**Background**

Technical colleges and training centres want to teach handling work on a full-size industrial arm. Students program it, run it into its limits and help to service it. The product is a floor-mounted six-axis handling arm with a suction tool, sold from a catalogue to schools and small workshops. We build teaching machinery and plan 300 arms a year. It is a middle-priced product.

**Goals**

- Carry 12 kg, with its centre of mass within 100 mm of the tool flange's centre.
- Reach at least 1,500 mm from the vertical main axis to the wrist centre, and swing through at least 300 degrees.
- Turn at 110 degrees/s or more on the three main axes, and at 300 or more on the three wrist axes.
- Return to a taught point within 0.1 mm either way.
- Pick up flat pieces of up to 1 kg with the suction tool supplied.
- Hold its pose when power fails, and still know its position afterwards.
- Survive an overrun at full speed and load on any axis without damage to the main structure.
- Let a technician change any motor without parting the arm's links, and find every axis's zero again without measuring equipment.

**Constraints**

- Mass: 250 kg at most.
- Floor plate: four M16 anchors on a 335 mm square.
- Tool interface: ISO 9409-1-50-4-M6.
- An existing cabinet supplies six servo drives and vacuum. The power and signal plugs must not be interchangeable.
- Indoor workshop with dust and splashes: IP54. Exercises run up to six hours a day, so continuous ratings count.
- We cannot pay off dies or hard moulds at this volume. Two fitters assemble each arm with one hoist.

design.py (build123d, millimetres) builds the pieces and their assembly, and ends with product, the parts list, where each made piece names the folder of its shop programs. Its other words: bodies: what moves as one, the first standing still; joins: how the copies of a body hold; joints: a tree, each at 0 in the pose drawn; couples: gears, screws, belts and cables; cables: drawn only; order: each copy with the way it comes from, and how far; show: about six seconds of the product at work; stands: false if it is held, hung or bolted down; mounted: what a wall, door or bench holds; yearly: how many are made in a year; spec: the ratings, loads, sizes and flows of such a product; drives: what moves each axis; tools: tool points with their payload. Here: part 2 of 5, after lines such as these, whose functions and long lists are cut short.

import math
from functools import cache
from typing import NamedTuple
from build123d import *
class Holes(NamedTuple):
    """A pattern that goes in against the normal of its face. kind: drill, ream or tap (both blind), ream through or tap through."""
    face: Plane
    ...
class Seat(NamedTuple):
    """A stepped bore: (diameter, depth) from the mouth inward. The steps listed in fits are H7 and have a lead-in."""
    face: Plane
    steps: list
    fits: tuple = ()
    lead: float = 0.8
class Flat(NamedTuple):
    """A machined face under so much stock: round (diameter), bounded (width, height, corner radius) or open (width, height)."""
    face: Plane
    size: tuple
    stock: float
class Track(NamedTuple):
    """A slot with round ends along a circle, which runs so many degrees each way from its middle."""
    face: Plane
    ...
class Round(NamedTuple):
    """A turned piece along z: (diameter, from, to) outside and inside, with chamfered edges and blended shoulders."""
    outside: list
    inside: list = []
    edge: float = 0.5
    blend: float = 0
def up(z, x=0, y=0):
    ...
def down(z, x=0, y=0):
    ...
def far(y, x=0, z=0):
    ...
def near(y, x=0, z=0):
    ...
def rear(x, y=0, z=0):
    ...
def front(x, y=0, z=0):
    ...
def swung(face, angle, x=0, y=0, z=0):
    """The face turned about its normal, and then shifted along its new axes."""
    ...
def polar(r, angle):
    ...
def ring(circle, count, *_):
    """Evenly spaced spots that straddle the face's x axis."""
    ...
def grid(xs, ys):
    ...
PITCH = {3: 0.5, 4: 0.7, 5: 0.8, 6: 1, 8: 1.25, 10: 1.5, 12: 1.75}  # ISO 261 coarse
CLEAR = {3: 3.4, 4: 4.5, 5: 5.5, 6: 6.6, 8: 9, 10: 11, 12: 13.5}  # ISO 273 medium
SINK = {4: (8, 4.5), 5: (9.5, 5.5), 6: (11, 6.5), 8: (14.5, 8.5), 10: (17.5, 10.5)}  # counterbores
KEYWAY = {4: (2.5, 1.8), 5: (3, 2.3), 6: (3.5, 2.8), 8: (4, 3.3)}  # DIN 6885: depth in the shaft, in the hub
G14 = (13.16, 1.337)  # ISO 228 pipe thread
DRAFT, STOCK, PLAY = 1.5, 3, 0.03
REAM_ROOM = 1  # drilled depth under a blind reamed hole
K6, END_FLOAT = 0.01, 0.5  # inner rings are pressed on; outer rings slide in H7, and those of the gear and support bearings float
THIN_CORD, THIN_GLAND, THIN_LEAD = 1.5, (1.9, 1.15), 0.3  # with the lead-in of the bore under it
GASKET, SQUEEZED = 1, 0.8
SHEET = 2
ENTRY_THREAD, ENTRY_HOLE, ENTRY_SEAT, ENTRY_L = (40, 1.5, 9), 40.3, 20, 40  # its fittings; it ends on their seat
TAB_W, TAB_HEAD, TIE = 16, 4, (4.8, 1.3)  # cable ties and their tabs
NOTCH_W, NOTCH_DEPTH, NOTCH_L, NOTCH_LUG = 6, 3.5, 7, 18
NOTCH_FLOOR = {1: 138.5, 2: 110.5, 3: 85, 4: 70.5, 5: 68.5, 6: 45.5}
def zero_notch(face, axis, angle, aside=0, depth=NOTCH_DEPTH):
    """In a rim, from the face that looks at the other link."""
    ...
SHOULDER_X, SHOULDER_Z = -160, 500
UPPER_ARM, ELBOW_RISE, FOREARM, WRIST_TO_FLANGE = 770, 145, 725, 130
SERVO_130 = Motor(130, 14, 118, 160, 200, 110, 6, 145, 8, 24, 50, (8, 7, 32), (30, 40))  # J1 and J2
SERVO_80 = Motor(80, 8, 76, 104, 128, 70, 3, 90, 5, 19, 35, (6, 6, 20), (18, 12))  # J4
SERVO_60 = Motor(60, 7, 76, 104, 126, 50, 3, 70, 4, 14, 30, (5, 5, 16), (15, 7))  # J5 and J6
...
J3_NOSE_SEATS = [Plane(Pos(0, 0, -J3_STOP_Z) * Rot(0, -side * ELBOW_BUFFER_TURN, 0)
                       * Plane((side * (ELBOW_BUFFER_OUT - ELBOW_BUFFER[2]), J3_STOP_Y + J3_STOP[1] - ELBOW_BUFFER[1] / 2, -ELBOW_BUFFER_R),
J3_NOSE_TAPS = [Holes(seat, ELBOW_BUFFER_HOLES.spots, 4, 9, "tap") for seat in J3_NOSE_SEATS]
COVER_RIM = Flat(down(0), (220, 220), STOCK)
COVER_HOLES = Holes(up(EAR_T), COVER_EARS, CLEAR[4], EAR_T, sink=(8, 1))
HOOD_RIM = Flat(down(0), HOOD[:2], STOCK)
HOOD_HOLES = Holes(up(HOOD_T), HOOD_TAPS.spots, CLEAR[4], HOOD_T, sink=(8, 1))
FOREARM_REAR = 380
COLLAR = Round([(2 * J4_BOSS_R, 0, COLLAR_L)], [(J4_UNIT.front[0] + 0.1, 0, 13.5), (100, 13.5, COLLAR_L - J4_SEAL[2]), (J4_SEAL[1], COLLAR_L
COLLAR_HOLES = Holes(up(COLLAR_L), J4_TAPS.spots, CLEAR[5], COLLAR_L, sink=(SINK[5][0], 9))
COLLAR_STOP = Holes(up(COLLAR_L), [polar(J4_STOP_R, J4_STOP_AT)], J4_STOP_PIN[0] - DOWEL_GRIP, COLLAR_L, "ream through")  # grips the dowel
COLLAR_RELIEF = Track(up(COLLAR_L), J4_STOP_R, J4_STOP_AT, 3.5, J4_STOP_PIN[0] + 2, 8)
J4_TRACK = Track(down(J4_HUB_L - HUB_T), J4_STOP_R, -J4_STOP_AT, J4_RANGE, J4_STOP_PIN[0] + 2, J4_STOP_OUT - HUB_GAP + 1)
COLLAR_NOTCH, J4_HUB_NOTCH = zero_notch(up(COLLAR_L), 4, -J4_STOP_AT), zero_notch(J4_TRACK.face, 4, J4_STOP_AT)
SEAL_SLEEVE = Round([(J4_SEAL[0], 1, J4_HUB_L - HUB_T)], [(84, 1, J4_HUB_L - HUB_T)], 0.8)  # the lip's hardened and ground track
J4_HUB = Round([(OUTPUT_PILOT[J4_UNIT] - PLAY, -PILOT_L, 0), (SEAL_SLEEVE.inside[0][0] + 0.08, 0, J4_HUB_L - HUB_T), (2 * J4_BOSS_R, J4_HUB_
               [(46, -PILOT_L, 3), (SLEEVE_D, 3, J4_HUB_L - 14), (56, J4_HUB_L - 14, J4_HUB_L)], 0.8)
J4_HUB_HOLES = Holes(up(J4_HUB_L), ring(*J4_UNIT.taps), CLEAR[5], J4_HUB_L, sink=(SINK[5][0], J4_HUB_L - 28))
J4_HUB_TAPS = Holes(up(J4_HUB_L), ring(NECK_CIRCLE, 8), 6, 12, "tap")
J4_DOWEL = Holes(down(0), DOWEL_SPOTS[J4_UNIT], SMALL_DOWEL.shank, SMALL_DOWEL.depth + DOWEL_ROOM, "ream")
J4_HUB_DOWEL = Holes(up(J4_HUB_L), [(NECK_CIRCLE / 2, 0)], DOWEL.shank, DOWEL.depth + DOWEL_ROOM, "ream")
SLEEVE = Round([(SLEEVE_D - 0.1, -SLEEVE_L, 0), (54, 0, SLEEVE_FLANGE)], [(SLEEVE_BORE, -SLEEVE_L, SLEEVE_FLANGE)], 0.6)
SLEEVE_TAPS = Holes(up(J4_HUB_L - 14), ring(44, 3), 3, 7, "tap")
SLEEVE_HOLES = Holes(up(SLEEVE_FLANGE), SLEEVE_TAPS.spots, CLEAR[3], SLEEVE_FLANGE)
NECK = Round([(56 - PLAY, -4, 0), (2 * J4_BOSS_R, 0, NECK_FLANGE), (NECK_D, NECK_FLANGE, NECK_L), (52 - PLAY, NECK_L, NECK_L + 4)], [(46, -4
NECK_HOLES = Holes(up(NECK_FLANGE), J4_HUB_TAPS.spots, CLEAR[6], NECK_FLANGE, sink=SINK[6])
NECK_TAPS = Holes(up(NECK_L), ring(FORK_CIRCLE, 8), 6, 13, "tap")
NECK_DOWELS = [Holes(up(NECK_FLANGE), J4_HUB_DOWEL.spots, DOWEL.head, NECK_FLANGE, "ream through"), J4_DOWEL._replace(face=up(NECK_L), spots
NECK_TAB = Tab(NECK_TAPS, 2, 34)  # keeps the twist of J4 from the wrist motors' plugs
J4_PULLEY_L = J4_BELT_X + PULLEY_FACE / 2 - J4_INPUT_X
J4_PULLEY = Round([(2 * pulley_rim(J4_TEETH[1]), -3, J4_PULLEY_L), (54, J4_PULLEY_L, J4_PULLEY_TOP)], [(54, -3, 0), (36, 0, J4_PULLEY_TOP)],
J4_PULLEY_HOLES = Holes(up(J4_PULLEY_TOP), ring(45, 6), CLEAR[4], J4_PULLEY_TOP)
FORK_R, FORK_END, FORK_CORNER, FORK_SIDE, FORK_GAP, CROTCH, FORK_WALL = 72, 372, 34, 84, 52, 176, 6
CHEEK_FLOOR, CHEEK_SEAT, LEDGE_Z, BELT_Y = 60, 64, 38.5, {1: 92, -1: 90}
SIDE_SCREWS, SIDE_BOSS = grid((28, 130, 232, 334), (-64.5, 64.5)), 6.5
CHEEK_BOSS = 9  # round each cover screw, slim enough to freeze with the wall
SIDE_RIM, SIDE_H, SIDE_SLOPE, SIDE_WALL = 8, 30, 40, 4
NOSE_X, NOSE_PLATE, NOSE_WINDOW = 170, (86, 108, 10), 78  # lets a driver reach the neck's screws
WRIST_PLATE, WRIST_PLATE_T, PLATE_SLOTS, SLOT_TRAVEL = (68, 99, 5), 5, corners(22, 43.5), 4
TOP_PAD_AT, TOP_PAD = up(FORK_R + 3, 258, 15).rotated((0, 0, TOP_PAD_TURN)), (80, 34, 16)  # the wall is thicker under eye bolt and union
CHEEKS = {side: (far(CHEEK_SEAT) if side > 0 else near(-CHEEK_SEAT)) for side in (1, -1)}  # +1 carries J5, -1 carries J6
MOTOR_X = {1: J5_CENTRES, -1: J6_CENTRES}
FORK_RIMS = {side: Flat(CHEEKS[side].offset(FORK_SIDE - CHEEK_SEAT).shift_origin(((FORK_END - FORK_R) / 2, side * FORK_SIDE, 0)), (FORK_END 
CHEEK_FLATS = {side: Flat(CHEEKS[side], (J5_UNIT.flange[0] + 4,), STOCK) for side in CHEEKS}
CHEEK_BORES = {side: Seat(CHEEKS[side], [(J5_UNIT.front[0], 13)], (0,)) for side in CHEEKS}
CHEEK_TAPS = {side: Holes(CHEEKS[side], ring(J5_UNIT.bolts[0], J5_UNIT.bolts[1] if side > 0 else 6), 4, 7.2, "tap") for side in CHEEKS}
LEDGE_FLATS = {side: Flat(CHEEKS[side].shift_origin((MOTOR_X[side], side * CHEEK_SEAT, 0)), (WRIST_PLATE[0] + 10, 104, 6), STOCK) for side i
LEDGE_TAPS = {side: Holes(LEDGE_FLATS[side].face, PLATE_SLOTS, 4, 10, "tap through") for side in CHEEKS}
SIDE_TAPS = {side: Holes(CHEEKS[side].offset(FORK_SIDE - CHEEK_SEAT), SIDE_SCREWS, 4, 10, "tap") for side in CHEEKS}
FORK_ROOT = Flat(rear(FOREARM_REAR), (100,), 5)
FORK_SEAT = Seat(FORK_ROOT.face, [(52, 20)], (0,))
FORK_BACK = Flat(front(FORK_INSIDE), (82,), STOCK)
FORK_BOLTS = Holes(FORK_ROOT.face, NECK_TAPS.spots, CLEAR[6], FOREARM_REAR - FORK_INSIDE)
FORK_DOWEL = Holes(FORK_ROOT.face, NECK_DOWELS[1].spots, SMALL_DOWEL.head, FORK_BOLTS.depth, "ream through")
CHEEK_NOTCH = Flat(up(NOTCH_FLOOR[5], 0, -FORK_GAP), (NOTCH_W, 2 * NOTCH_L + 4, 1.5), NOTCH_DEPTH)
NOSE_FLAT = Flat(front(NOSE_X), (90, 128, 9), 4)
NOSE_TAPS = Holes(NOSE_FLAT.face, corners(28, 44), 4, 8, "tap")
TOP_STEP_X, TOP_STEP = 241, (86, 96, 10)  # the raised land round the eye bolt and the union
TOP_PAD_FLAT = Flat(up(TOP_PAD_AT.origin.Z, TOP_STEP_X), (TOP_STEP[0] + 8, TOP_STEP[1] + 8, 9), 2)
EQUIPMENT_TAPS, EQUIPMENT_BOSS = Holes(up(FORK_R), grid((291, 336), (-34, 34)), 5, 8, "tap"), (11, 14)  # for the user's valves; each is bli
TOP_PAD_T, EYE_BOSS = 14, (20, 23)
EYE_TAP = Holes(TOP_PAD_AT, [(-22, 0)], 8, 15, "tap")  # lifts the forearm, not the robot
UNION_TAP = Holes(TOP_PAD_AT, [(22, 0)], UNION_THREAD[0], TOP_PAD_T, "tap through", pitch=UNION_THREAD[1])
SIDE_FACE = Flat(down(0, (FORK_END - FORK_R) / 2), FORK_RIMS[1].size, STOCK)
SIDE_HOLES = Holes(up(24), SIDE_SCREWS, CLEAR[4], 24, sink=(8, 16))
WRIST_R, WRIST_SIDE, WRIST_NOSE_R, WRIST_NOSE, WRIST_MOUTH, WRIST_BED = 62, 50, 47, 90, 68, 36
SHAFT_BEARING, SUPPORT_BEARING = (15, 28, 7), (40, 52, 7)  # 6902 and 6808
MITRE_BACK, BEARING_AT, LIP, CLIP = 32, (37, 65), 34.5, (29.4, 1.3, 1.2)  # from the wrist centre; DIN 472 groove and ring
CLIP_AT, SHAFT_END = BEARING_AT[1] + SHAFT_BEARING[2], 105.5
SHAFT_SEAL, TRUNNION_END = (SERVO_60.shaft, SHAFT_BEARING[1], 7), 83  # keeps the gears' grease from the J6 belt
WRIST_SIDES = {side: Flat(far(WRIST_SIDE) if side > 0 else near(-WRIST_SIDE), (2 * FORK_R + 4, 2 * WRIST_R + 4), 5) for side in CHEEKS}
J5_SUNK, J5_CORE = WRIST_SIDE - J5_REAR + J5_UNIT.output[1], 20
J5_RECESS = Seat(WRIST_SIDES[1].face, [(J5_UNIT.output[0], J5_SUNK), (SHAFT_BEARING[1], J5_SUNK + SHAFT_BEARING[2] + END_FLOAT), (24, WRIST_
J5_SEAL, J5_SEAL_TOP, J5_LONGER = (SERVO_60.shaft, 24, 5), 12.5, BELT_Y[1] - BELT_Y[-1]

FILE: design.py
INPUT_COVER = Round([(J5_UNIT.flange[0] + 6, -4, 6), (34, 6, J5_SEAL_TOP + 1)],
                    [(J5_UNIT.flange[0], -4, 0), (SHAFT_BEARING[1], 0, SHAFT_BEARING[2] + 0.1), (J5_SEAL[1], SHAFT_BEARING[2] + 0.1, J5_SEAL_TOP), (18, J5_SEAL_TOP, J5_SEAL_TOP + 1)], 0.3)
INPUT_COVER_HOLES = Holes(up(6), CHEEK_TAPS[1].spots, CLEAR[4], 6)
WRIST_BORE = Seat(WRIST_SIDES[-1].face, [(WRIST_MOUTH + 2 * THIN_GLAND[0], THIN_GLAND[1]), (WRIST_MOUTH, 16)], (1,), THIN_LEAD)
WRIST_FLOOR = Flat(near(WRIST_BED), (WRIST_MOUTH - 1,), STOCK)
J5_BOLTS = Holes(WRIST_SIDES[1].face, ring(*J5_UNIT.taps), CLEAR[4], WRIST_SIDE - WRIST_BED)
J5_DOWEL = Holes(WRIST_SIDES[1].face, DOWEL_SPOTS[J5_UNIT], SMALL_DOWEL.shank, J5_BOLTS.depth, "ream through")
TRUNNION_TAPS = Holes(WRIST_SIDES[-1].face, ring(80, 6), 4, 8, "tap")
J6_RIM_R = NOTCH_FLOOR[6] + NOTCH_DEPTH
WRIST_END = Flat(down(-WRIST_NOSE), (2 * J6_RIM_R + 4, 2 * WRIST_NOSE_R + 4), 5)
J6_SEAT = Seat(WRIST_END.face, [(J6_UNIT.rear[0] + 2 * THIN_GLAND[0], THIN_GLAND[1]), (J6_UNIT.rear[0], 14.5), (SHAFT_BEARING[1], WRIST_NOSE - BEARING_AT[0]), (24, 57)], (1, 2), THIN_LEAD)
J6_TAPS = Holes(WRIST_END.face, ring(*J6_UNIT.bolts), 3, 10, "tap")
FILLER_TILT, FILLER_Y = 30, -20  # grease for the mitre gears goes in beside the near cheek, and out at the front
WRIST_PLUGS = [Holes(face, [(0, 0)], 10, 10, "tap through", (16, 1.5), 1) for face in (front(-WRIST_R), Plane(Rot(0, FILLER_TILT, 0) * up(WRIST_R, 0, FILLER_Y).location))]
# Two cast lugs bring the zero notches out: the drum's to the rim of the cheek, the nose's past the J6 reducer's flange.
DRUM_NOTCH = Flat(front(-NOTCH_FLOOR[5], -WRIST_SIDE), (2 * NOTCH_L + 4, NOTCH_W, 1.5), NOTCH_DEPTH)
NOSE_NOTCH = zero_notch(WRIST_END.face, 6, 180)
TRUNNION = Round([(38, LIP, 45), (WRIST_MOUTH - PLAY, 45, WRIST_SIDE), (88, WRIST_SIDE, 56), (43, 56, CHEEK_SEAT), (SUPPORT_BEARING[0] + K6, CHEEK_SEAT, TRUNNION_END)],
                 [(24, LIP, BEARING_AT[0]), (SHAFT_BEARING[1], BEARING_AT[0], TRUNNION_END)])
TRUNNION_HOLES = Holes(up(56), TRUNNION_TAPS.spots, CLEAR[4], 6)
CAP_PLAY = 0.4  # the cap finds its place on the bearing before its screws are drawn tight
BEARING_CAP = Round([(J5_UNIT.front[0] - CAP_PLAY, -3, 0), (J5_UNIT.flange[0], 0, 10)], [(SUPPORT_BEARING[1], -3, SUPPORT_BEARING[2] + END_FLOAT), (48.5, SUPPORT_BEARING[2] + END_FLOAT, 10)])
BEARING_CAP_HOLES = Holes(up(10), CHEEK_TAPS[-1].spots, CLEAR[4], 10)

# ---------------------------------------------------------------- flange and suction tool

FLANGE_T = WRIST_TO_FLANGE - WRIST_NOSE - J6_UNIT.output[1]
FLANGE_RIM = 6  # carries the zero notch
TOOL_FLANGE = Round([(OUTPUT_PILOT[J6_UNIT] - PLAY, -PILOT_L, 0), (2 * J6_RIM_R, 0, FLANGE_RIM), (63 - PLAY, FLANGE_RIM, FLANGE_T)], [(31.5, FLANGE_T - 6, FLANGE_T)])  # ISO 9409-1-50-4-M6
FLANGE_HOLES = Holes(up(FLANGE_T), ring(*J6_UNIT.taps), CLEAR[4], FLANGE_T, sink=(8, 7))
FLANGE_TAPS = Holes(up(FLANGE_T), ring(50, 4), 6, 11, "tap")
FLANGE_PIN = Holes(up(FLANGE_T), [(25, 0)], 6, 7, "ream")
FLANGE_ROOM = Seat(down(-PILOT_L), [(J6_UNIT.bore + 1, 11.5)])  # for the end screw
J6_DOWEL = J4_DOWEL._replace(spots=DOWEL_SPOTS[J6_UNIT])
FLANGE_NOTCH = zero_notch(down(0), 6, 180)
TOOL_PLATE_T, STEM_D, STEM_L = 20, 36, 240
SPIGOT_D, SPIGOT_L, STEM_SCREW_Z = 24, 3.5, 8.5  # a screw from behind draws the stem into the plate
TOOL_PLATE = Round([(31.5 - PLAY, -4, 0), (76, 0, TOOL_PLATE_T)], [(19, -4, STEM_SCREW_Z), (CLEAR[12], STEM_SCREW_Z, TOOL_PLATE_T - 4), (SPIGOT_D, TOOL_PLATE_T - 4, TOOL_PLATE_T)])
TOOL_PLATE_HOLES = Holes(up(TOOL_PLATE_T), FLANGE_TAPS.spots, CLEAR[6], TOOL_PLATE_T, sink=SINK[6])
TOOL_PLATE_PIN = Holes(down(0), FLANGE_PIN.spots, 5.98, 8, "ream")  # grips the dowel
STEM = Round([(SPIGOT_D - PLAY, -SPIGOT_L, 0), (STEM_D, 0, STEM_L)], [], 0.8)
STEM_TAP = Holes(down(-SPIGOT_L), [(0, 0)], 12, 20, "tap")
STEM_PORT_Z = 172
AIR_WAY = Holes(up(STEM_L), [(0, 0)], 11.8, STEM_L - STEM_PORT_Z + 7)
CUP_TAP = Holes(AIR_WAY.face, AIR_WAY.spots, G14[0], 12, "tap", pitch=G14[1])
STEM_FLAT = Flat(front(2.5 - STEM_D / 2, 0, STEM_PORT_Z), (40, 24, 6), 3)
STEM_PORT = Holes(STEM_FLAT.face, [(0, 0)], G14[0], 9.5, "tap", pitch=G14[1])
CUP_D, CUP_H, CUP_HEX, CUP_NIPPLE = 40, 14, 6, 30
ELBOW_HEIGHT, ELBOW_REACH = 16.5, 27  # of the push-in elbow


# ================================================================ shapes and features

def outline(points):
    """A sketch through (x, y) or (x, y, corner radius)."""
    clockwise = sum((b[0] - a[0]) * (b[1] + a[1]) for a, b in zip(points, [*points[1:], points[0]])) > 0
    with BuildSketch() as sketch:
        Polygon(*[p[:2] for p in (points[::-1] if clockwise else points)], align=None)
        for x, y, radius in [p for p in points if len(p) > 2]:
            fillet(sketch.vertices().sort_by_distance((x, y, 0))[0], radius)
    return sketch.sketch


def oblong(x0, x1, y0, y1, radius=0):
    return outline([(x, y, radius) if radius else (x, y) for x, y in ((x0, y0), (x1, y0), (x1, y1), (x0, y1))])


def panel(width, height, radius=0):
    return oblong(-width / 2, width / 2, -height / 2, height / 2, radius)


def disc(d, x=0, y=0):
    with BuildSketch() as sketch:
        with Locations((x, y)):
            Circle(d / 2)
    return sketch.sketch


def revolved(points, plane=Plane.XY):
    """The (radius, height) outline turned about the plane's normal."""
    with BuildPart() as body:
        revolve(Plane.XZ * outline(points), Axis.Z)
    return plane * body.part


def tube(inside, outside, low, high):
    return revolved([(inside / 2, low), (outside / 2, low), (outside / 2, high), (inside / 2, high)])


def prism(plane, sketch, low, high, edge=0):
    with BuildPart() as body:
        extrude(Plane.XY.offset(low) * sketch, high - low)
        if edge:
            fillet(body.edges().group_by(Axis.Z)[0] + body.edges().group_by(Axis.Z)[-1], edge)
    return plane * body.part


def drafted(plane, sketch, above, below=0, edge=0, draft=DRAFT):
    """The sketch drawn out to both sides of a parting plane, with draft and rounded edges."""
    with BuildPart() as body:
        for length, flip in ((above, False), (below, True)):
            if length:
                with BuildPart(mode=Mode.PRIVATE) as half:
                    extrude(sketch, length, taper=draft)
                    if edge:
                        fillet(half.edges().group_by(Axis.Z)[-1], edge)
                add(half.part.mirror(Plane.XY) if flip else half.part)
    return plane * body.part


def contour(steps, edge, blend=0, inside=False):
    """(radius, z) or (radius, z, blend) along one side of a turned piece, rising in z, with its chamfers."""
    out, way = [], -1 if inside else 1
    for k, (d, low, high) in enumerate(steps):
        ends = []
        for z, inward, other in ((low, 1, k - 1), (high, -1, k + 1)):
            drop = way * (d - steps[other][0]) / 2 if 0 <= other < len(steps) else 3 * edge
            size = min(edge, drop / 2)
            if drop > 0:
                ends.append([(d / 2 - way * size, z), (d / 2, z + inward * size)][::inward])
            else:
                ends.append([(d / 2, z, blend) if blend and -drop > 3 * blend and high - low > 3 * blend else (d / 2, z)])
        out += ends[0] + ends[1]
    return out


def turned(piece, plane=Plane.XY):
    outside = contour(piece.outside, piece.edge, piece.blend)
    inside = contour(piece.inside, piece.edge, inside=True)
    low, high = outside[0][1], outside[-1][1]
    if not inside:
        inside = [(0, low), (0, high)]
    elif inside[0][1] > low:
        inside = [(0, low), (0, inside[0][1]), (inside[1][0], inside[0][1]), *inside[2:]]
    return revolved(outside + inside[::-1], plane)


def pitch_of(holes):
    return holes.pitch or PITCH[holes.d]


def hole_steps(holes):
    """(diameter, depth) of each hole; a blind thread is drilled three pitches deeper."""
    steps = [holes.sink] if holes.sink else []
    steps.append((holes.d, holes.depth))
    if holes.kind == "tap":
        steps.append((round(holes.d - pitch_of(holes), 1), holes.depth + 3 * pitch_of(holes)))
    if holes.kind == "ream":
        steps.append((round(holes.d - 0.2, 1), holes.depth + REAM_ROOM))
    return steps


def bore_outline(steps, fits=(), lead=0, above=0):
    points, top = [(0, above)], above
    for k, (d, depth) in enumerate(steps):
        mouth = min(top, 0)
        if k in fits:
            points += [(d / 2 + lead, top)] * (top > mouth) + [(d / 2 + lead, mouth), (d / 2, mouth - lead)]
        else:
            points.append((d / 2, top))
        points.append((d / 2, top := -depth))
    return points + [(0, top)]


def cored(seat, out=0):
    """The room that the foundry leaves in a seat, running out past its mouth."""
    steps = [(d - 2 * STOCK, depth - STOCK * (k < len(seat.steps) - 1)) for k, (d, depth) in enumerate(seat.steps) if depth - (seat.steps[k - 1][1] if k else 0) > STOCK]
    return revolved(bore_outline(steps, above=out), seat.face)


def arc_slot(track):
    with BuildSketch() as slot:
        with BuildLine(mode=Mode.PRIVATE) as middle:
            CenterArc((0, 0), track.r, track.middle - track.half, 2 * track.half)
        SlotArc(middle.edge(), track.width)
    return slot.sketch


def machine(*features):
    """Cuts flats, seats, tracks and holes from the part that is being built."""
    for feature in features:
        if isinstance(feature, Flat):
            sketch = disc(*feature.size) if len(feature.size) == 1 else panel(*feature.size)
            add(prism(feature.face, sketch, 0, feature.stock + 0.5), mode=Mode.SUBTRACT)
        elif isinstance(feature, Seat):
            add(revolved(bore_outline(feature.steps, feature.fits, feature.lead), feature.face), mode=Mode.SUBTRACT)
        elif isinstance(feature, Track):
            add(prism(feature.face, arc_slot(feature), -feature.depth, 0), mode=Mode.SUBTRACT)
        else:
            hole = revolved(bore_outline(hole_steps(feature), above=0.2))
            add([feature.face * Pos(*spot) * hole for spot in feature.spots], mode=Mode.SUBTRACT)


def angle_section(foot, height):
    """Sheet bent once, to a radius of its thickness; the upright's outer face lies on the vertical axis."""
    return outline([(-foot, 0), (0, 0, 2 * SHEET), (0, height), (-SHEET, height), (-SHEET, SHEET, SHEET), (-foot, SHEET)])


def pierced(sketch, *patterns):
    """A flat pattern less round holes: (spots, diameter)."""
    with BuildSketch() as flat:
        add(sketch)
        for spots, d in patterns:
            with Locations(*spots):
                Circle(d / 2, mode=Mode.SUBTRACT)
    return flat.sketch


def tooth_gap(teeth, module=GEAR_MODULE):
    """The gap between two involute teeth of 20 degrees, centred on +x."""
    pitch, angle = module * teeth / 2, math.radians(20)
    base, tip, root = pitch * math.cos(angle), pitch + module, pitch - 1.25 * module

    def half(r):
        roll = math.acos(min(base / r, 1))
        return math.degrees((math.pi * module / 2 + BACKLASH) / (2 * pitch) - math.tan(angle) + angle + math.tan(roll) - roll)

    start = max(base, root)
    flanks = [[polar(r, side * half(r)) for r in (start, (2 * start + pitch) / 3, pitch, tip + 0.3)] for side in (-1, 1)]
    feet = [polar(root, side * half(start)) for side in (-1, 1)] if start > root else []
    with BuildSketch() as gap:
        with BuildLine():
            for flank in flanks:
                Spline(*flank)
            Polyline(flanks[0][0], *feet, flanks[1][0])
            Line(flanks[0][-1], flanks[1][-1])
        make_face()
    return gap.face()


def tooth_gaps(teeth, low, high):
    """All gaps of a spur gear that has a tooth on +x."""
    gap = prism(Plane.XY, tooth_gap(teeth), low, high)
    return [gap.rotate(Axis.Z, (k + 0.5) * 360 / teeth) for k in range(teeth)]


def keyway(key, d, low, high):
    """The slot in a hub, toward +x."""
    return prism(Plane.XY, oblong(0, d / 2 + KEYWAY[key[0]][1], -key[0] / 2, key[0] / 2), low, high)


def key_place(key, d, middle):
    """Where a key lies in a shaft along z: on the floor of its seat, toward +x."""
    return Plane((d / 2 - KEYWAY[key[0]][0], 0, middle), (0, 0, 1), (1, 0, 0))


def key_seat(key, d, middle):
    with BuildSketch() as slot:
        SlotOverall(key[2], key[0])
    return prism(key_place(key, d, middle), slot.sketch, 0, key[1])


def evenly(rows, count):
    """Rows at even steps on smooth curves that never overshoot the given ones."""
    rates = [[(v - u) / (b[0] - a[0]) for u, v in zip(a, b)] for a, b in zip(rows, rows[1:])]
    slopes = [rates[0], *([2 * p * q / (p + q) if p * q > 0 else 0 for p, q in zip(a, b)] for a, b in zip(rates, rates[1:])), rates[-1]]
    out = []
    for i in range(count):
        z = rows[0][0] + i * (rows[-1][0] - rows[0][0]) / (count - 1)
        k = max(k for k in range(len(rows) - 1) if rows[k][0] <= z)
        h = rows[k + 1][0] - rows[k][0]
        t = (z - rows[k][0]) / h
        out.append([(1 + 2 * t) * (1 - t) ** 2 * a + t * (1 - t) ** 2 * h * p + t * t * (3 - 2 * t) * b + t * t * (t - 1) * h * q
                    for a, b, p, q in zip(rows[k], rows[k + 1], slopes[k], slopes[k + 1])])
    return out


# ================================================================ base

@cache
def base_outside():
    with BuildPart() as base:
        add(drafted(up(-STOCK), panel(FOOT + 2, FOOT + 2, 21), FOOT_T + STOCK, edge=2, draft=2))
        add(revolved(PEDESTAL))
        add(drafted(up(-STOCK), oblong(40, BOX_END + 5.5, -BOX_W / 2, BOX_W / 2, 5), BOX_H + STOCK, edge=4, draft=1.2))
        add(drafted(up(BOX_H - 2, J1_STOP_X), disc(J1_STOP_BOSS), J1_STOP_Z + STOCK - BOX_H + 2, draft=5))
        add(drafted(up(OUTLET_POST[4]), oblong(*OUTLET_POST[:4], 5), BASE_TOP + STOCK - OUTLET_POST[4]))
    return base.part


@cache
def base_room():
    with BuildPart() as room:
        add(revolved(PEDESTAL_ROOM))
        add(prism(Plane.YZ, oblong(BASE_WALL + 2 - BOX_W / 2, BOX_W / 2 - BASE_WALL - 2, BOX_FLOOR, BOX_H - BASE_WALL, 10), 52, BOX_END - 15))
        add(prism(rear(0, 0, PANEL_Z), panel(*PANEL_WINDOW), 200, BOX_END + 12))
        add(prism(Plane.XY, disc(TUBE_D - 2 * STOCK), 100, BASE_TOP + STOCK))
        for sketch in (oblong(-J1_STOP_BOSS / 2, J1_STOP_BOSS / 2 + STOCK, -J1_STOP_BOSS / 2, J1_STOP_BOSS / 2, 4), panel(J1_STOP_RIB, BOX_W)):
            add(prism(up(0, J1_STOP_X), sketch, J1_STOP_UNDER, BOX_H), mode=Mode.SUBTRACT)
    return room.part


def make_base():
    with BuildPart() as base:
        add(base_outside())
        add(base_room(), mode=Mode.SUBTRACT)
        machine(BASE_SOLE, SOLE_RECESS, SOLE_TAPS, BASE_UNDER, TUBE_SEAT, J1_BOLTS, J1_DOWEL, TUBE_TAPS)
        machine(BASE_CROWN, J1_RECESS, J1_OUTLET, BASE_NOTCH, ANCHOR_HOLES, FOOT_DOWELS, J1_STOP_PAD, J1_STOP_SEAT)
        machine(BASE_REAR, PANEL_TAPS, BASE_TAB_FLAT, BASE_TAB_TAPS, BASE_EARTH_FLAT, BASE_EARTH_TAP, *J1_DRAIN)
    return base.part


def make_sole_plate():
    with BuildPart() as plate:
        extrude(pierced(disc(SOLE_PLATE), (SOLE_TAPS.spots, CLEAR[4])), SHEET)
    return plate.part


def panel_flat():
    with BuildSketch() as flat:
        add(pierced(panel(*PANEL), (PANEL_TAPS.spots, CLEAR[5])))
        for socket, cutout in SOCKET_CUTOUTS.items():
            with Locations((socket.y, 0)):
                RectangleRounded(*cutout, mode=Mode.SUBTRACT)
        with Locations((LID_Y, 0)):
            RectangleRounded(*LID_WINDOW, mode=Mode.SUBTRACT)
    return flat.sketch


def make_connector_plate():
    with BuildPart() as plate:
        extrude(panel_flat(), PANEL_T)
        machine(SOCKET_TAPS, LID_TAPS, AIR_TAP, EARTH_TAPS)
    return plate.part


def make_panel_gasket():
    with BuildPart() as gasket:
        extrude(pierced(panel(*PANEL), (PANEL_TAPS.spots, CLEAR[5])), GASKET)
        extrude(panel(*PANEL_WINDOW), GASKET, mode=Mode.SUBTRACT)
    return gasket.part


def lid_flat():
    return pierced(panel(*LID), (LID_HOLES, CLEAR[4]))


def make_battery_lid():
    with BuildPart() as lid:
        extrude(lid_flat(), SHEET)
        machine(STANDOFF_HOLES)
    return lid.part


def make_lid_gasket():
    with BuildPart() as gasket:
        extrude(lid_flat(), GASKET)
        extrude(panel(*LID_WINDOW), GASKET, mode=Mode.SUBTRACT)
    return gasket.part


def make_battery_board():
    with BuildPart() as board:
        extrude(pierced(panel(*BOARD), (BOARD_HOLES, BOARD_HOLE), (CELL_PEGS, PEG_D)), BOARD_T)
    return board.part


def make_cable_tube():
    with BuildPart() as tube:
        add(turned(CABLE_TUBE))
        machine(TUBE_HOLES)
    return tube.part


def tab_foot(tab):
    """Behind the tongue, whose face lies on y = 0."""
    (back, side), edge = tab.screws.spots[0], tab.screws.d + 0.5
    y = tab.gap - back
    half = [(TAB_W / 2, 0), (TAB_W / 2, -3 * SHEET), (side + edge, y + edge, edge - 1), (side + edge, y - edge, edge - 1)]
    return pierced(outline(half + [(-x, *rest) for x, *rest in half[::-1]]), (grid((-side, side), (y,)), CLEAR[tab.screws.d]))


def tab_tongue(tab):
    """With a head that keeps the tie on."""
    neck = tab.length - TAB_HEAD
    half = [(TAB_W / 2, 0), (TAB_W / 2, neck), (TAB_W / 2 + 2, neck), (TAB_W / 2 + 2, tab.length, 1.5)]
    return outline(half + [(-x, *rest) for x, *rest in half[::-1]])


def tie_tab(tab):
    with BuildPart() as part:
        extrude(Plane.YZ * angle_section(4 * SHEET, tab.length), TAB_W, both=True)
        add(prism(Plane.XZ, tab_tongue(tab), 0, 3 * SHEET), mode=Mode.INTERSECT)
        add(prism(Plane.XY, tab_foot(tab) & oblong(-50, 50, -50, -3 * SHEET), 0, SHEET))
    return part.part


def make_base_tab():
    return tie_tab(BASE_TAB)


def make_j1_stop():
    with BuildPart() as stop:
        add(turned(J1_STOP))
        machine(J1_STOP_TAP)
    return stop.part


# ================================================================ turret

def about_shoulder(r, angle, *radius):
    across, along = polar(r, angle)[::-1]
    return SHOULDER_X + across, SHOULDER_Z + along, *radius


def stop_lug(side):
    """Carries a J2 buffer. It stands on the barrel, and clears the arm's hub where it reaches past it."""
    face = J2_LUG_SIDES[side] + BUFFER[1]
    root = polar(BARREL_R - 7, STOP_ROOTS[side])
    corners_ = [(face - STOCK, 70), (face - STOCK, STOP_TIP, 4), (face + 12, STOP_TIP, 8), (face + STOP_THICK, STOP_R + 6, 20), root]
    with BuildPart() as lug:
        add(drafted(Plane(STOP_FRAMES[side] * Plane.XZ.location), outline([(side * x, *rest) for x, *rest in corners_]), 8, STOP_END))
        add(revolved([(0, 0), (HUB_R + 3, 0), (HUB_R + 4, 30), (0, 30)], J2_END.face.offset(STOCK)), mode=Mode.SUBTRACT)
        add(drafted(Plane(STOP_FRAMES[side] * near(STOP_END).location), oblong(-STOP_TIP, STOP_TIP, -STOP_HEEL, STOP_HEEL), STOP_END - TURRET_NECK_SIDES[1]), mode=Mode.SUBTRACT)
    return lug.part

@cache
def turret_outside():
    neck = [(-138, 248), (-28, 248), (-28, 400), (-51, 416, 10), (-50, SHOULDER_Z), about_shoulder(60, NOSE_ANGLE), about_shoulder(NOSE_TIP, NOSE_ANGLE, 6), (-150, 284, 40)]
    ear = [(LIFT_EAR[0] - LIFT_BOSS / 2 - 5, DECK[0][1]), *DECK[1:4], (LIFT_EAR[0] - LIFT_BOSS / 2 - 5, DECK[3][1], 4)]
    with BuildPart() as j1_lug:
        add(drafted(Plane.XZ, outline(J1_LUG), 30, 30))
        add(prism(Plane.XY, outline(J1_LUG_HALF + [(x, -y) for x, y in J1_LUG_HALF[::-1]]), 200, 250), mode=Mode.INTERSECT)
    with BuildPart() as turret:
        add(revolved(TURRET_DISC))
        add(drafted(Plane.XZ, oblong(-200, 200, SKIRT_Z - 6, 400), 160, 160), mode=Mode.INTERSECT)
        add(drafted(Plane.XZ, outline(DECK), *DECK_SIDES))
        add(drafted(Plane.XZ, outline(ear), LIFT_EAR_END, LIFT_EAR_END))
        add(drafted(Plane.XZ, outline(neck), *TURRET_NECK_SIDES))
        add(j1_lug.part)
        for side, length in zip((1, -1), TURRET_NECK_SIDES):  # pockets on both sides of the neck's web
            mouth = Plane.XZ.offset(side * (length + 1))
            depth = length + 1 - NECK_WEB
            add(drafted(mouth, outline(NECK_POCKET), depth * (side < 0), depth * (side > 0), edge=3, draft=2), mode=Mode.SUBTRACT)
        add(prism(Plane(STOP_FRAMES[-1] * Plane.XZ.location), oblong(-J2_LUG_SIDES[-1] - BUFFER[1] - 4, 0, 0, STOP_TIP), -STOP_END, 0), mode=Mode.SUBTRACT)  # room for the front buffer
        add(revolved(BARREL, far(0, SHOULDER_X, SHOULDER_Z)))
        add([stop_lug(side) for side in STOP_FRAMES])
        boss = LIFT_FLAT.face.origin
        add(drafted(Plane.XZ, oblong(boss.X - LIFT_BOSS / 2, boss.X + LIFT_BOSS / 2, boss.Z - LIFT_BOSS, boss.Z + STOCK), LIFT_BOSS / 2 - boss.Y))
        add(drafted(near(0, 0, DUCT_Z), panel(*DUCT), -DUCT_NEAR, DUCT_FAR + STOCK))
    return turret.part


@cache
def turret_rooms():
    with BuildPart() as swing:
        add(cored(J1_SEAT, 8))
        add(prism(Plane.XY, disc(GEAR_ROOM), J1_SEAT_Z, GEAR_BEARING_Z))
        add(cored(GEAR_SEAT, 1))
        add(prism(Plane.XY, disc(PINION_ROOM, J1_MOTOR_X), PINION_FLOOR, DECK_Z + 6))
        add(prism(far(0, 0, DUCT_Z), panel(*DUCT_ROOM), DUCT_NEAR + DUCT_WALL, DUCT_FAR + 2 * STOCK))
    with BuildPart() as shoulder:
        add(cored(J2_SEAT, STOCK))
        add(revolved(BARREL_ROOM, far(0, SHOULDER_X, SHOULDER_Z)))
        width, length, edge = FEED_RIB
        for turn in FEED_RIB_TURNS:
            add(prism(swung(far(J2_MOTOR_Y + J2_MOTOR_WALL, SHOULDER_X, SHOULDER_Z), turn), oblong(FEED_RIB_R, BARREL_R, -width / 2, width / 2, edge), -1, length), mode=Mode.SUBTRACT)
        add(cored(J2_MOTOR_SEAT, STOCK))
    return [swing.part, shoulder.part]


def make_turret():
    with BuildPart() as turret:
        add(turret_outside())
        add(turret_rooms(), mode=Mode.SUBTRACT)
        machine(TURRET_SOLE, J1_SEAT, GEAR_SEAT, J1_TAPS, TURRET_NOTCH)
        machine(DECK_FLAT, J1_MOTOR_SEAT, J1_MOTOR_TAPS, *GLAND_FLATS, *GLAND_TAPS.values(), LIFT_FLAT, *LIFT_TAPS)
        machine(J2_END, J2_SEAT, J2_TAPS, BARREL_NOTCH, *STOP_FLATS.values(), *BUFFER_TAPS.values())
        machine(DUCT_FLAT, DUCT_TAPS, J1_PLUG, J1_INLET)
        machine(J2_MOTOR_FLAT, J2_MOTOR_SEAT, J2_MOTOR_TAPS, J2_PLUG)
    return turret.part


def make_centre_gear():
    with BuildPart() as gear:
        add(turned(CENTRE_GEAR))
        add(tooth_gaps(GEAR_TEETH, 0, GEAR_W), mode=Mode.SUBTRACT)
        machine(GEAR_HOLES)
    return gear.part


def make_pinion():
    with BuildPart() as pinion:
        add(turned(PINION))
        add(tooth_gaps(PINION_TEETH, PINION_L - PINION_W, PINION_L), mode=Mode.SUBTRACT)
        add(keyway(SERVO_130.key, SERVO_130.shaft, 0, PINION_L), mode=Mode.SUBTRACT)
    return pinion.part


def end_washer(d, thickness, screw):
    with BuildPart() as washer:
        extrude(pierced(disc(d), ([(0, 0)], CLEAR[screw])), thickness)
    return washer.part


def make_end_washer():
    return end_washer(*END_WASHER, 8)


def harness_cap(shape, taps):
    """A cover with a hole for a conduit's fitting"""
    with BuildPart() as cap:
        extrude(pierced(shape, (taps.spots, CLEAR[4]), ([(0, 0)], ENTRY_HOLE)), SHEET)
    return cap.part


def make_duct_cover():
    return harness_cap(panel(*DUCT_COVER), DUCT_TAPS)


# ================================================================ upper arm

def arm_beam(rows, wall=0):
    sections = []
    for z, half, inner, outer in evenly(rows, 21):
        half, inner, outer = half - wall, inner + wall, outer - wall
        lean, radius = half * math.tan(math.radians(DRAFT)), ARM_EDGE - wall
        sections.append(up(z) * outline([(0, inner), (half, inner + lean, radius), (half, outer - lean, radius), (0, outer), (-half, outer - lean, radius), (-half, inner + lean, radius)]))
    with BuildPart() as beam:
        loft(sections)
    return beam.part


@cache
def arm_outside():
    top = far(0, 0, UPPER_ARM)
    with BuildPart() as hub:
        add(revolved(HUB, far(0)))
        add(drafted(Plane.YZ, oblong(HUB_FACE - 5.5, CAP_Y + 5, -150, 150), 130, 130), mode=Mode.INTERSECT)
    with BuildPart() as top_hub:
        add(revolved([(0, 50), (J3_SEGMENT_R, 50), (J3_SEGMENT_R, 86, 4), (60, 104), (0, 104)], top))
        add(prism(near(0, 0, UPPER_ARM), outline(J3_SEGMENT), -110, -40), mode=Mode.INTERSECT)
        add(revolved(TOP_HUB, top))
        add(drafted(Plane.YZ, oblong(TOP_FACE - 5, CAP_Y + 5, UPPER_ARM - 150, UPPER_ARM + 150), 130, 130), mode=Mode.INTERSECT)
    with BuildPart() as arm:
        add(arm_beam(ARM_ROWS))
        add(hub.part)
        add(top_hub.part)
        add(drafted(Plane.YZ, outline(J2_LUG), J2_LUG_SIDES[1], J2_LUG_SIDES[-1], edge=2))
        add(drafted(Plane.YZ, oblong(HATCH_Y - 28, HATCH_Y + 3.5, HATCH_Z - HATCH[1] / 2 - 2, HATCH_Z + HATCH[1] / 2 + 2), HATCH[0] / 2 + 1, HATCH[0] / 2 + 1))
    return arm.part


@cache
def arm_room():
    with BuildPart() as room:
        add(arm_beam(ARM_ROWS, ARM_WALL + 0.5))
        add(prism(Plane.XY, panel(400, 600), 50, UPPER_ARM - 24), mode=Mode.INTERSECT)
        add(revolved(HUB_ROOM, far(0)))
        add(revolved(TOP_ROOM, far(0, 0, UPPER_ARM)))
        add(prism(far(0, 0, HATCH_Z), panel(*HATCH_WINDOW), HATCH_Y - 38, HATCH_Y + 8))
        for face, d in ((HUB_OUTER.face, HUB_CAP + 16), (TOP_OUTER.face, TOP_CAP + 14)):  # the wall under each cap's seat
            add(revolved([(HUB_ROOM[-2][0] if d > HUB_CAP else TOP_ROOM[-2][0], -11), (d / 2, -11), (d / 2, 40), (HUB_ROOM[-2][0] if d > HUB_CAP else TOP_ROOM[-2][0], 40)], face), mode=Mode.SUBTRACT)
        for sketch in (disc(2 * HUB_ROOM[1][0] - 1), oblong(0, HUB_R, -DRAIN_RIB / 2, DRAIN_RIB / 2)):
            add(prism(far(0), sketch, 40, HUB_FLOOR + STOCK), mode=Mode.SUBTRACT)
        add([prism(flat.face, disc(ARM_BOSS_D), -40, STOCK) for flat in ARM_BOSS_FLATS], mode=Mode.SUBTRACT)
    return room.part


def make_upper_arm():
    with BuildPart() as arm:
        add(arm_outside())
        add(arm_room(), mode=Mode.SUBTRACT)
        machine(HUB_INNER, J2_RECESS, HUB_NOTCH, TOP_INNER, J3_RECESS, TOP_NOTCH, *J3_ENDS)
        machine(HUB_OUTER, HUB_BED, J2_BOLTS, J2_DOWEL, HUB_CAP_TAPS, *J2_DRAIN)
        machine(TOP_OUTER, TOP_BED, J3_BOLTS, J3_DOWEL, TOP_CAP_TAPS, *J3_DRAIN)
        machine(HATCH_FLAT, HATCH_TAPS, *ARM_BOSS_FLATS, ARM_BOSS_TAPS)
    return arm.part


def make_shoulder_cap():
    return harness_cap(disc(HUB_CAP), HUB_CAP_TAPS)


def make_elbow_cap():
    return harness_cap(disc(TOP_CAP), TOP_CAP_TAPS)


def make_port_cap():
    return harness_cap(disc(PORT_D), PORT_TAPS)


def make_arm_hatch():
    with BuildPart() as hatch:
        extrude(pierced(panel(*HATCH), (HATCH_TAPS.spots, CLEAR[4])), SHEET)
    return hatch.part


# ================================================================ elbow

def cover_outline(inset=0):
    """Round behind, flat on top and in front, slanted below."""
    r, edge, slant = COVER_R - inset, COVER_FRONT + inset, (COVER_SLANT - inset) * math.sqrt(2)
    with BuildSketch() as sketch:
        with BuildLine():
            FilletPolyline((0, r), (edge, r), (edge, -slant - edge), (r - slant, -r), (0, -r), radius=18 - inset)
            ThreePointArc((0, -r), (r, 0), (0, r))
        make_face()
    return sketch.sketch


def cover_flange():
    with BuildSketch() as sketch:
        add(cover_outline(-0.5))
        for x, y in COVER_EARS:
            with Locations((0.94 * x, 0.94 * y) if x > 0 or y < 0 else (x, y - 6)):
                SlotCenterToCenter(12, 2 * EAR_R, rotation=math.degrees(math.atan2(y, x)) if x > 0 or y < 0 else 90)
    return sketch.sketch


@cache
def elbow_outside():
    barrel = [(0, -WEB_SIDES[0]), (ELBOW_R - 2, -WEB_SIDES[0], 3), (ELBOW_R, 0), (ELBOW_R - 1.5, ELBOW_END + STOCK), (0, ELBOW_END + STOCK)]
    boss = [(0, -8), (J4_BOSS_R - 12, -8), (J4_BOSS_R + 3, 0), (J4_BOSS_R, 8, 10), (J4_BOSS_R, 50), (0, 50)]
    with BuildPart() as nose:
        add(revolved(boss, front(BOX_FRONT + 2, 0, ELBOW_RISE)))
        add(drafted(Plane.XZ, oblong(J4_SEAT_X - 5, 0, 0, 300), 100, 100), mode=Mode.INTERSECT)
    with BuildPart() as elbow:
        add(drafted(Plane.XZ, oblong(BOX_FRONT, BOX_REAR + 1, BOX_UNDER, BOX_TOP, BOX_EDGE + 4), BOX_SIDE, BOX_SIDE, edge=BOX_EDGE))
        add(drafted(Plane.XZ, oblong(20, BOX_REAR + 5, HOOD_Z - HOOD[1] / 2 - 2, HOOD_Z + HOOD[1] / 2 + 2), HOOD[0] / 2 + 1, HOOD[0] / 2 + 1))
        add(drafted(Plane.XZ, outline(ELBOW_WEB), *WEB_SIDES))
        add(revolved(barrel, far(0)))
        add(drafted(Plane.XZ, cover_outline(-3), STOCK - J3_MOTOR_Y))
        for x, z in COVER_EARS:
            add(drafted(Plane.XZ, disc(2 * EAR_R + 6, x, z), STOCK - J3_MOTOR_Y, 4))
        add(nose.part)
        for x in PADS_X:
            add(drafted(Plane.XZ, oblong(x - PAD_W / 2, x + PAD_W / 2, BOX_TOP - 6, PAD_Z + 3.5), PAD_L / 2, PAD_L / 2))
        add(drafted(Plane.XZ, disc(PORT_D + 6, PORT_AT.origin.X, PORT_AT.origin.Z), 0, PORT_AT.origin.Y + STOCK))
        add(drafted(Plane.XZ, oblong(-J3_STOP_BOSS[0] / 2, J3_STOP_BOSS[0] / 2, J3_STOP_Z - J3_STOP_SUNK, -70, 3), J3_STOP_BOSS[1], J3_STOP_BOSS[1]))
    return elbow.part


@cache
def elbow_rooms():
    inner = BOX_SIDE - ELBOW_WALL
    with BuildPart() as web:
        add(prism(Plane.XZ, outline(WEB_ROOM), ELBOW_WALL - WEB_SIDES[1], WEB_SIDES[0] - ELBOW_WALL))
        add(prism(Plane.XZ, disc(2 * ELBOW_R - 2), -100, 100), mode=Mode.SUBTRACT)
        add(prism(COVER_TAPS.face, disc(2 * EAR_R, *COVER_EARS[-1]), -COVER_TAPS.depth - 6, 0), mode=Mode.SUBTRACT)  # boss of the cover's top screw
    with BuildPart() as box:
        add(prism(Plane.XZ, oblong(BOX_FRONT + ELBOW_WALL + 1, BOX_REAR - 14, BOX_UNDER + ELBOW_WALL + 1, BOX_TOP - ELBOW_WALL - 1, 13), -inner, inner, edge=10))
        for y, z in J4_POSTS:  # ribs for the J4 motor plate
            rib = oblong(math.copysign(J4_RIB_Y, y), math.copysign(90, y), z - J4_RIB_T / 2, z + J4_RIB_T / 2, 4)
            add(prism(rear(0, 0, J4_MOTOR_Z), rib, BOX_FRONT, J4_PLATE_X + STOCK), mode=Mode.SUBTRACT)
        add(prism(PORT_AT, oblong(PORT_WINDOW / 2 + 4, BOX_REAR - PORT_AT.origin.X, -PORT_PAD[0] / 2, PORT_PAD[0] / 2, 4), -PORT_PAD[1], 0), mode=Mode.SUBTRACT)
        add(web.part)
        add(prism(rear(0, 0, HOOD_Z), panel(*HOOD_WINDOW), 10, BOX_REAR + 8))
        add(cored(J4_SEAT, 8))
        add(prism(PORT_AT, disc(PORT_WINDOW), -20, STOCK))
    with BuildPart() as barrel:
        add(cored(J3_SEAT, STOCK))
        add(revolved(ELBOW_ROOM, far(0)))
        add(cored(J3_MOTOR_SEAT, STOCK))
    return [box.part, barrel.part]


def make_elbow_housing():
    with BuildPart() as elbow:
        add(elbow_outside())
        add(elbow_rooms(), mode=Mode.SUBTRACT)
        machine(J3_END, J3_SEAT, J3_TAPS, ELBOW_NOTCH, PORT_FLAT, PORT_TAPS)
        machine(J3_MOTOR_FLAT, J3_MOTOR_SEAT, J3_MOTOR_TAPS, J3_PLUG, COVER_TAPS, LEAD_WINDOW)
        machine(J4_FLAT, J4_SEAT, J4_TAPS)
        machine(HOOD_FLAT, HOOD_TAPS, J4_POST_FLAT, J4_POST_TAPS)
        machine(PAD_FLAT, PAD_TAPS, J3_STOP_SLOT, *J3_STOP_TAPS)
    return elbow.part


def motor_cover_outside():
    with BuildPart() as cover:
        add(drafted(up(-STOCK), cover_outline(), COVER_L + STOCK, edge=COVER_EDGE, draft=1.2))
        add(drafted(up(-STOCK), cover_flange(), EAR_T + STOCK, draft=2))
    return cover.part


def motor_cover_room():
    return drafted(up(-STOCK), cover_outline(COVER_WALL), COVER_L + STOCK - COVER_WALL, edge=3, draft=1.2)


def make_motor_cover():
    with BuildPart() as cover:
        add(motor_cover_outside())
        add(motor_cover_room(), mode=Mode.SUBTRACT)
        machine(COVER_RIM, COVER_HOLES)
    return cover.part


def make_cover_gasket():
    with BuildPart() as gasket:
        extrude(pierced(cover_flange(), (COVER_EARS, CLEAR[4])), GASKET)
        extrude(cover_outline(COVER_WALL + 1), GASKET, mode=Mode.SUBTRACT)
    return gasket.part


def hood_outside():
    with BuildPart() as hood:
        add(drafted(up(-STOCK), panel(*HOOD), HOOD_T + STOCK, draft=2))
        add(drafted(up(0), panel(*HOOD_BULGE), HOOD_H, edge=16, draft=9))
    return hood.part


def hood_mouth():
    width, height, radius = HOOD_BULGE
    return panel(width + 1 - 2 * COVER_WALL, height + 1 - 2 * COVER_WALL, radius + 0.5 - COVER_WALL)


def hood_room():
    return drafted(up(-STOCK), hood_mouth(), HOOD_H + STOCK - COVER_WALL, edge=12, draft=9)


def make_rear_cover():
    with BuildPart() as hood:
        add(hood_outside())
        add(hood_room(), mode=Mode.SUBTRACT)
        machine(HOOD_RIM, HOOD_HOLES)
    return hood.part


def make_rear_gasket():
    with BuildPart() as gasket:
        extrude(pierced(panel(*HOOD), (HOOD_TAPS.spots, CLEAR[4])), GASKET)
        extrude(panel(*HOOD_WINDOW), GASKET, mode=Mode.SUBTRACT)
    return gasket.part


def make_j3_stop():
    """A bar under the barrel. Its wedge-shaped nose carries a buffer on each side, whose thrust runs into the wall of the slot."""
    end, nose, rise = J3_STOP_Y + J3_STOP[1], ELBOW_BUFFER[1], J3_NOSE_RISE
    with BuildPart() as stop:
        extrude(Plane.YZ * outline([(J3_STOP_Y, -J3_STOP[2]), (end, -J3_STOP[2]), (end, rise), (end - nose, rise), (end - nose, 0), (J3_STOP_Y, 0)]), J3_STOP[0] / 2, both=True)
        add([prism(seat, panel(2 * ELBOW_BUFFER[0], nose), 0, J3_STOP[0] / 2) for seat in J3_NOSE_SEATS], mode=Mode.SUBTRACT)
        machine(J3_STOP_HOLES, *J3_NOSE_TAPS)
    return stop.part


def motor_plate_flat(size, motor, slots, thread, turn):
    """A plate that slides on its screws to tighten the belt"""
    with BuildSketch() as flat:
        RectangleRounded(*size)
        Circle(motor.pilot / 2 + 0.1, mode=Mode.SUBTRACT)
        with Locations(*slots):
            SlotCenterToCenter(SLOT_TRAVEL, CLEAR[thread], rotation=turn, mode=Mode.SUBTRACT)
    return flat.sketch


def motor_taps(motor, thickness):
    return Holes(up(thickness), ring(motor.pcd, 4), motor.screw, thickness, "tap through")


def j4_plate_flat():
    return motor_plate_flat(J4_PLATE, SERVO_80, J4_POST_TAPS.spots, 5, 90)


def make_j4_plate():
    with BuildPart() as plate:
        extrude(j4_plate_flat(), J4_PLATE_T)
        machine(motor_taps(SERVO_80, J4_PLATE_T))
    return plate.part


def make_collar():
    with BuildPart() as collar:
        add(turned(COLLAR))
        machine(COLLAR_HOLES, COLLAR_RELIEF, COLLAR_STOP, COLLAR_NOTCH)
    return collar.part


def make_j4_hub():
    with BuildPart() as hub:
        add(turned(J4_HUB))
        machine(J4_HUB_HOLES, J4_HUB_TAPS, J4_HUB_DOWEL, SLEEVE_TAPS)
        machine(J4_TRACK, J4_HUB_NOTCH, J4_DOWEL)
    return hub.part


def make_seal_sleeve():
    with BuildPart() as sleeve:
        add(turned(SEAL_SLEEVE))
    return sleeve.part


def make_sleeve():
    with BuildPart() as sleeve:
        add(turned(SLEEVE))
        machine(SLEEVE_HOLES)
    return sleeve.part


def make_neck():
    with BuildPart() as neck:
        add(turned(NECK))
        machine(NECK_HOLES, NECK_TAPS, *NECK_DOWELS)
    return neck.part


def make_neck_tab():
    return tie_tab(NECK_TAB)

def groove_flank(teeth):
    """The +y side of an HTD groove on +x: the centres of its root and tip arcs, and where the root ends, the tip begins and the tip meets the rim."""
    rim, along, across = pulley_rim(teeth), Vector(polar(1, GROOVE_FLARE)), Vector(polar(1, 90 + GROOVE_FLARE))
    root = Vector(rim - GROOVE_DEPTH + GROOVE_R, 0)
    aside = root.dot(across) + GROOVE_R + GROOVE_TIP
    tip = across * aside + along * math.sqrt((rim - GROOVE_TIP) ** 2 - aside ** 2)
    return [(p.X, p.Y) for p in (root, tip, root + across * GROOVE_R, tip - across * GROOVE_TIP, tip.normalized() * rim)]


def pulley_grooves(teeth, low):
    """HTD 5M grooves, with a land on +x."""
    root, _, *flank = groove_flank(teeth)
    sides = [[(x, side * y) for x, y in flank] for side in (-1, 1)]
    with BuildPart() as groove:
        with BuildSketch(up(low)):
            with BuildLine():
                ThreePointArc(sides[0][0], (root[0] - GROOVE_R, 0), sides[1][0])
                for side, (foot, shoulder, land) in zip((-1, 1), sides):
                    Line(foot, shoulder)
                    RadiusArc(shoulder, land, -side * GROOVE_TIP)
                Polyline(sides[0][2], *[Vector(land) * 1.1 for *_, land in sides], sides[1][2])
            make_face()
        extrude(amount=PULLEY_FACE, dir=(0, 0, 1))
    return [groove.part.rotate(Axis.Z, (k + 0.5) * 360 / teeth) for k in range(teeth)]


def make_j4_pulley():
    with BuildPart() as pulley:
        add(turned(J4_PULLEY))
        add(pulley_grooves(J4_TEETH[1], J4_PULLEY_L - PULLEY_FACE), mode=Mode.SUBTRACT)
        machine(J4_PULLEY_HOLES)
    return pulley.part


# ================================================================ forearm

def cheek_outline(inset=0):
    r, end = FORK_R - inset, FORK_END - inset
    with BuildSketch() as sketch:
        with BuildLine():
            FilletPolyline((0, -r), (end, -r), (end, r), (0, r), radius=FORK_CORNER - inset)
            ThreePointArc((0, r), (-r, 0), (0, -r))
        make_face()
    return sketch.sketch


def cheek_room(inset):
    """The room inside a cheek, less the bosses of the cover's screws."""
    with BuildSketch() as sketch:
        add(cheek_outline(inset))
        with Locations(*[(x, z + math.copysign(4, z)) for x, z in SIDE_SCREWS]):
            SlotCenterToCenter(8, CHEEK_BOSS, rotation=90, mode=Mode.SUBTRACT)
    return sketch.sketch


@cache
def forearm_outside():
    side, end = FORK_SIDE + 3.5, FORK_END + 0.5
    plan = [(-80, -side), (end, -side), (end, side), (-80, side), (-80, FORK_GAP), (CROTCH, FORK_GAP, 10), (CROTCH, -FORK_GAP, 10), (-80, -FORK_GAP)]
    with BuildPart() as root:
        add(revolved([(0, -24), (58, -24), (56, -12), (46, -4), (45, 10), (0, 10)], FORK_ROOT.face))
        add(drafted(Plane.XY, oblong(300, FOREARM_REAR + 4, -100, 100), 70, 70), mode=Mode.INTERSECT)
    with BuildPart() as forearm:
        add(prism(Plane.XZ, cheek_outline(), -100, 100))
        add(drafted(Plane.XY, outline(plan), 80, 80), mode=Mode.INTERSECT)
        add(root.part)
        add(drafted(Plane.XY, oblong(NOSE_X - 3.5, CROTCH + 4, -44, 44), 57, 57))
        add(drafted(TOP_PAD_FLAT.face.offset(-5), panel(*TOP_STEP), 7, draft=5))
    return forearm.part


@cache
def forearm_room():
    bay = CROTCH + FORK_WALL + 2
    with BuildPart() as room:
        for side, cheek in CHEEKS.items():
            add(prism(cheek, cheek_room(FORK_WALL), CHEEK_FLOOR - CHEEK_SEAT, FORK_SIDE + 8 - CHEEK_SEAT))
            add(prism(cheek, disc(J5_UNIT.flange[0] + 3), -10, STOCK), mode=Mode.SUBTRACT)
            add(cored(CHEEK_BORES[side], 8))
        with BuildPart(mode=Mode.PRIVATE) as motors:
            add(prism(Plane.XZ, cheek_outline(FORK_WALL + 0.5), -CHEEK_FLOOR - 1, CHEEK_FLOOR + 1))
            add(prism(Plane.XY, oblong(bay, 500, -100, 100), -100, 100), mode=Mode.INTERSECT)
        add(motors.part)
        for side, cheek in CHEEKS.items():  # ledges for the motor plates
            for z in (1, -1):
                add(prism(cheek, oblong(MOTOR_X[side] - 32, MOTOR_X[side] + 32, z * LEDGE_Z, z * FORK_R, 3), -10, STOCK), mode=Mode.SUBTRACT)
        add(prism(FORK_BACK.face, disc(FORK_BACK.size[0] - 2), -10, STOCK), mode=Mode.SUBTRACT)
        add(prism(TOP_PAD_AT, panel(*TOP_PAD), -TOP_PAD_T, 0), mode=Mode.SUBTRACT)
        add(prism(TOP_PAD_AT, disc(EYE_BOSS[0], *EYE_TAP.spots[0]), -EYE_BOSS[1], 0), mode=Mode.SUBTRACT)
        add([prism(EQUIPMENT_TAPS.face, disc(EQUIPMENT_BOSS[0], *spot), -EQUIPMENT_BOSS[1], 0) for spot in EQUIPMENT_TAPS.spots], mode=Mode.SUBTRACT)
        add(cored(FORK_SEAT, 8))
        add(prism(NOSE_FLAT.face, disc(NOSE_WINDOW), -20, 8))
    return room.part


def make_forearm():
    with BuildPart() as forearm:
        add(forearm_outside())
        add(forearm_room(), mode=Mode.SUBTRACT)
        for side in CHEEKS:
            machine(FORK_RIMS[side], CHEEK_FLATS[side], CHEEK_BORES[side], CHEEK_TAPS[side], LEDGE_FLATS[side], LEDGE_TAPS[side], SIDE_TAPS[side])
        machine(FORK_ROOT, FORK_SEAT, FORK_BACK, FORK_BOLTS, FORK_DOWEL)
        machine(NOSE_FLAT, NOSE_TAPS, TOP_PAD_FLAT, EYE_TAP, UNION_TAP, EQUIPMENT_TAPS, CHEEK_NOTCH)
    return forearm.part


def side_cover_room():
    with BuildPart() as room:
        add(drafted(up(-STOCK), cheek_outline(FORK_WALL - 0.5), SIDE_RIM + STOCK, draft=2))
        extrude(room.faces().sort_by(Axis.Z)[-1], SIDE_H - SIDE_RIM - SIDE_WALL, taper=SIDE_SLOPE)
        for spot in SIDE_SCREWS:
            add(drafted(up(SIDE_H, *spot), disc(2 * SIDE_BOSS + 3), 0, SIDE_H + STOCK, draft=2), mode=Mode.SUBTRACT)
    return room.part


def side_cover_outside():
    with BuildPart() as cover:
        add(drafted(up(-STOCK), cheek_outline(), SIDE_RIM + STOCK, draft=2))
        extrude(cover.faces().sort_by(Axis.Z)[-1], SIDE_H - SIDE_RIM, taper=SIDE_SLOPE)
        fillet(cover.edges().group_by(Axis.Z)[-1], 8)
    return cover.part


def make_side_cover():
    with BuildPart() as cover:
        add(side_cover_outside())
        add(side_cover_room(), mode=Mode.SUBTRACT)
        machine(SIDE_FACE, SIDE_HOLES)
    return cover.part


def make_side_gasket():
    with BuildPart() as gasket:
        extrude(pierced(cheek_outline(0.3), (SIDE_SCREWS, CLEAR[4])), GASKET)
        extrude(cheek_room(FORK_WALL), GASKET, mode=Mode.SUBTRACT)
    return gasket.part


def make_fork_plate():
    with BuildPart() as plate:
        extrude(pierced(panel(*NOSE_PLATE), (NOSE_TAPS.spots, CLEAR[4])), SHEET)
    return plate.part


def wrist_plate_flat():
    return motor_plate_flat(WRIST_PLATE, SERVO_60, PLATE_SLOTS, 4, 0)


def make_wrist_plate():
    with BuildPart() as plate:
        extrude(wrist_plate_flat(), WRIST_PLATE_T)
        machine(motor_taps(SERVO_60, WRIST_PLATE_T))
    return plate.part


# ================================================================ wrist and tool

@cache
def wrist_outside():
    with BuildPart() as wrist:
        add(revolved([(0, -60), (WRIST_R - 12, -60), (WRIST_R, -46, 4), (WRIST_R, 46, 4), (WRIST_R - 12, 60), (0, 60)], far(0)))
        add(prism(Plane.XY, disc(2 * WRIST_NOSE_R), -WRIST_NOSE - 10, 0))
        add(drafted(front(0, -WRIST_SIDE), panel(2 * NOTCH_LUG, NOTCH_LUG + 4, 5), FORK_R))
        add(drafted(front(0, 0, -WRIST_NOSE), panel(NOTCH_LUG + 2, 2 * NOTCH_LUG, 5), J6_RIM_R))
        add(drafted(Plane.YZ, oblong(-WRIST_SIDE - 4, WRIST_SIDE + 4, -WRIST_NOSE - 4, 100), 80, 80), mode=Mode.INTERSECT)
    return wrist.part


@cache
def wrist_room():
    with BuildPart() as room:
        add(revolved([(0, -36), (WRIST_R - 9, -36, 8), (WRIST_R - 9, WRIST_BED - STOCK, 8), (0, WRIST_BED - STOCK)], far(0)))
        add(prism(Plane.XY, disc(42), -70, -LIP), mode=Mode.SUBTRACT)  # boss of the J6 shaft
        add(cored(WRIST_BORE, 6))
        add(prism(far(0), disc(J5_CORE), 0, WRIST_SIDE + 6))
        add(cored(J6_SEAT, 6))
    return room.part


def clip_groove(plane):
    return prism(plane, disc(CLIP[0]), CLIP_AT, CLIP_AT + CLIP[1])


def make_wrist_body():
    with BuildPart() as wrist:
        add(wrist_outside())
        add(wrist_room(), mode=Mode.SUBTRACT)
        machine(WRIST_SIDES[1], J5_RECESS, J5_BOLTS, J5_DOWEL)
        machine(WRIST_SIDES[-1], WRIST_BORE, WRIST_FLOOR, TRUNNION_TAPS)
        machine(WRIST_END, J6_SEAT, J6_TAPS, NOSE_NOTCH)
        machine(*WRIST_PLUGS, DRUM_NOTCH)
        add(clip_groove(down(0)), mode=Mode.SUBTRACT)
    return wrist.part


def make_trunnion():
    with BuildPart() as trunnion:
        add(turned(TRUNNION))
        add(clip_groove(Plane.XY), mode=Mode.SUBTRACT)
        machine(TRUNNION_HOLES)
    return trunnion.part


def make_bearing_cap():
    with BuildPart() as cap:
        add(turned(BEARING_CAP))
        machine(BEARING_CAP_HOLES)
    return cap.part
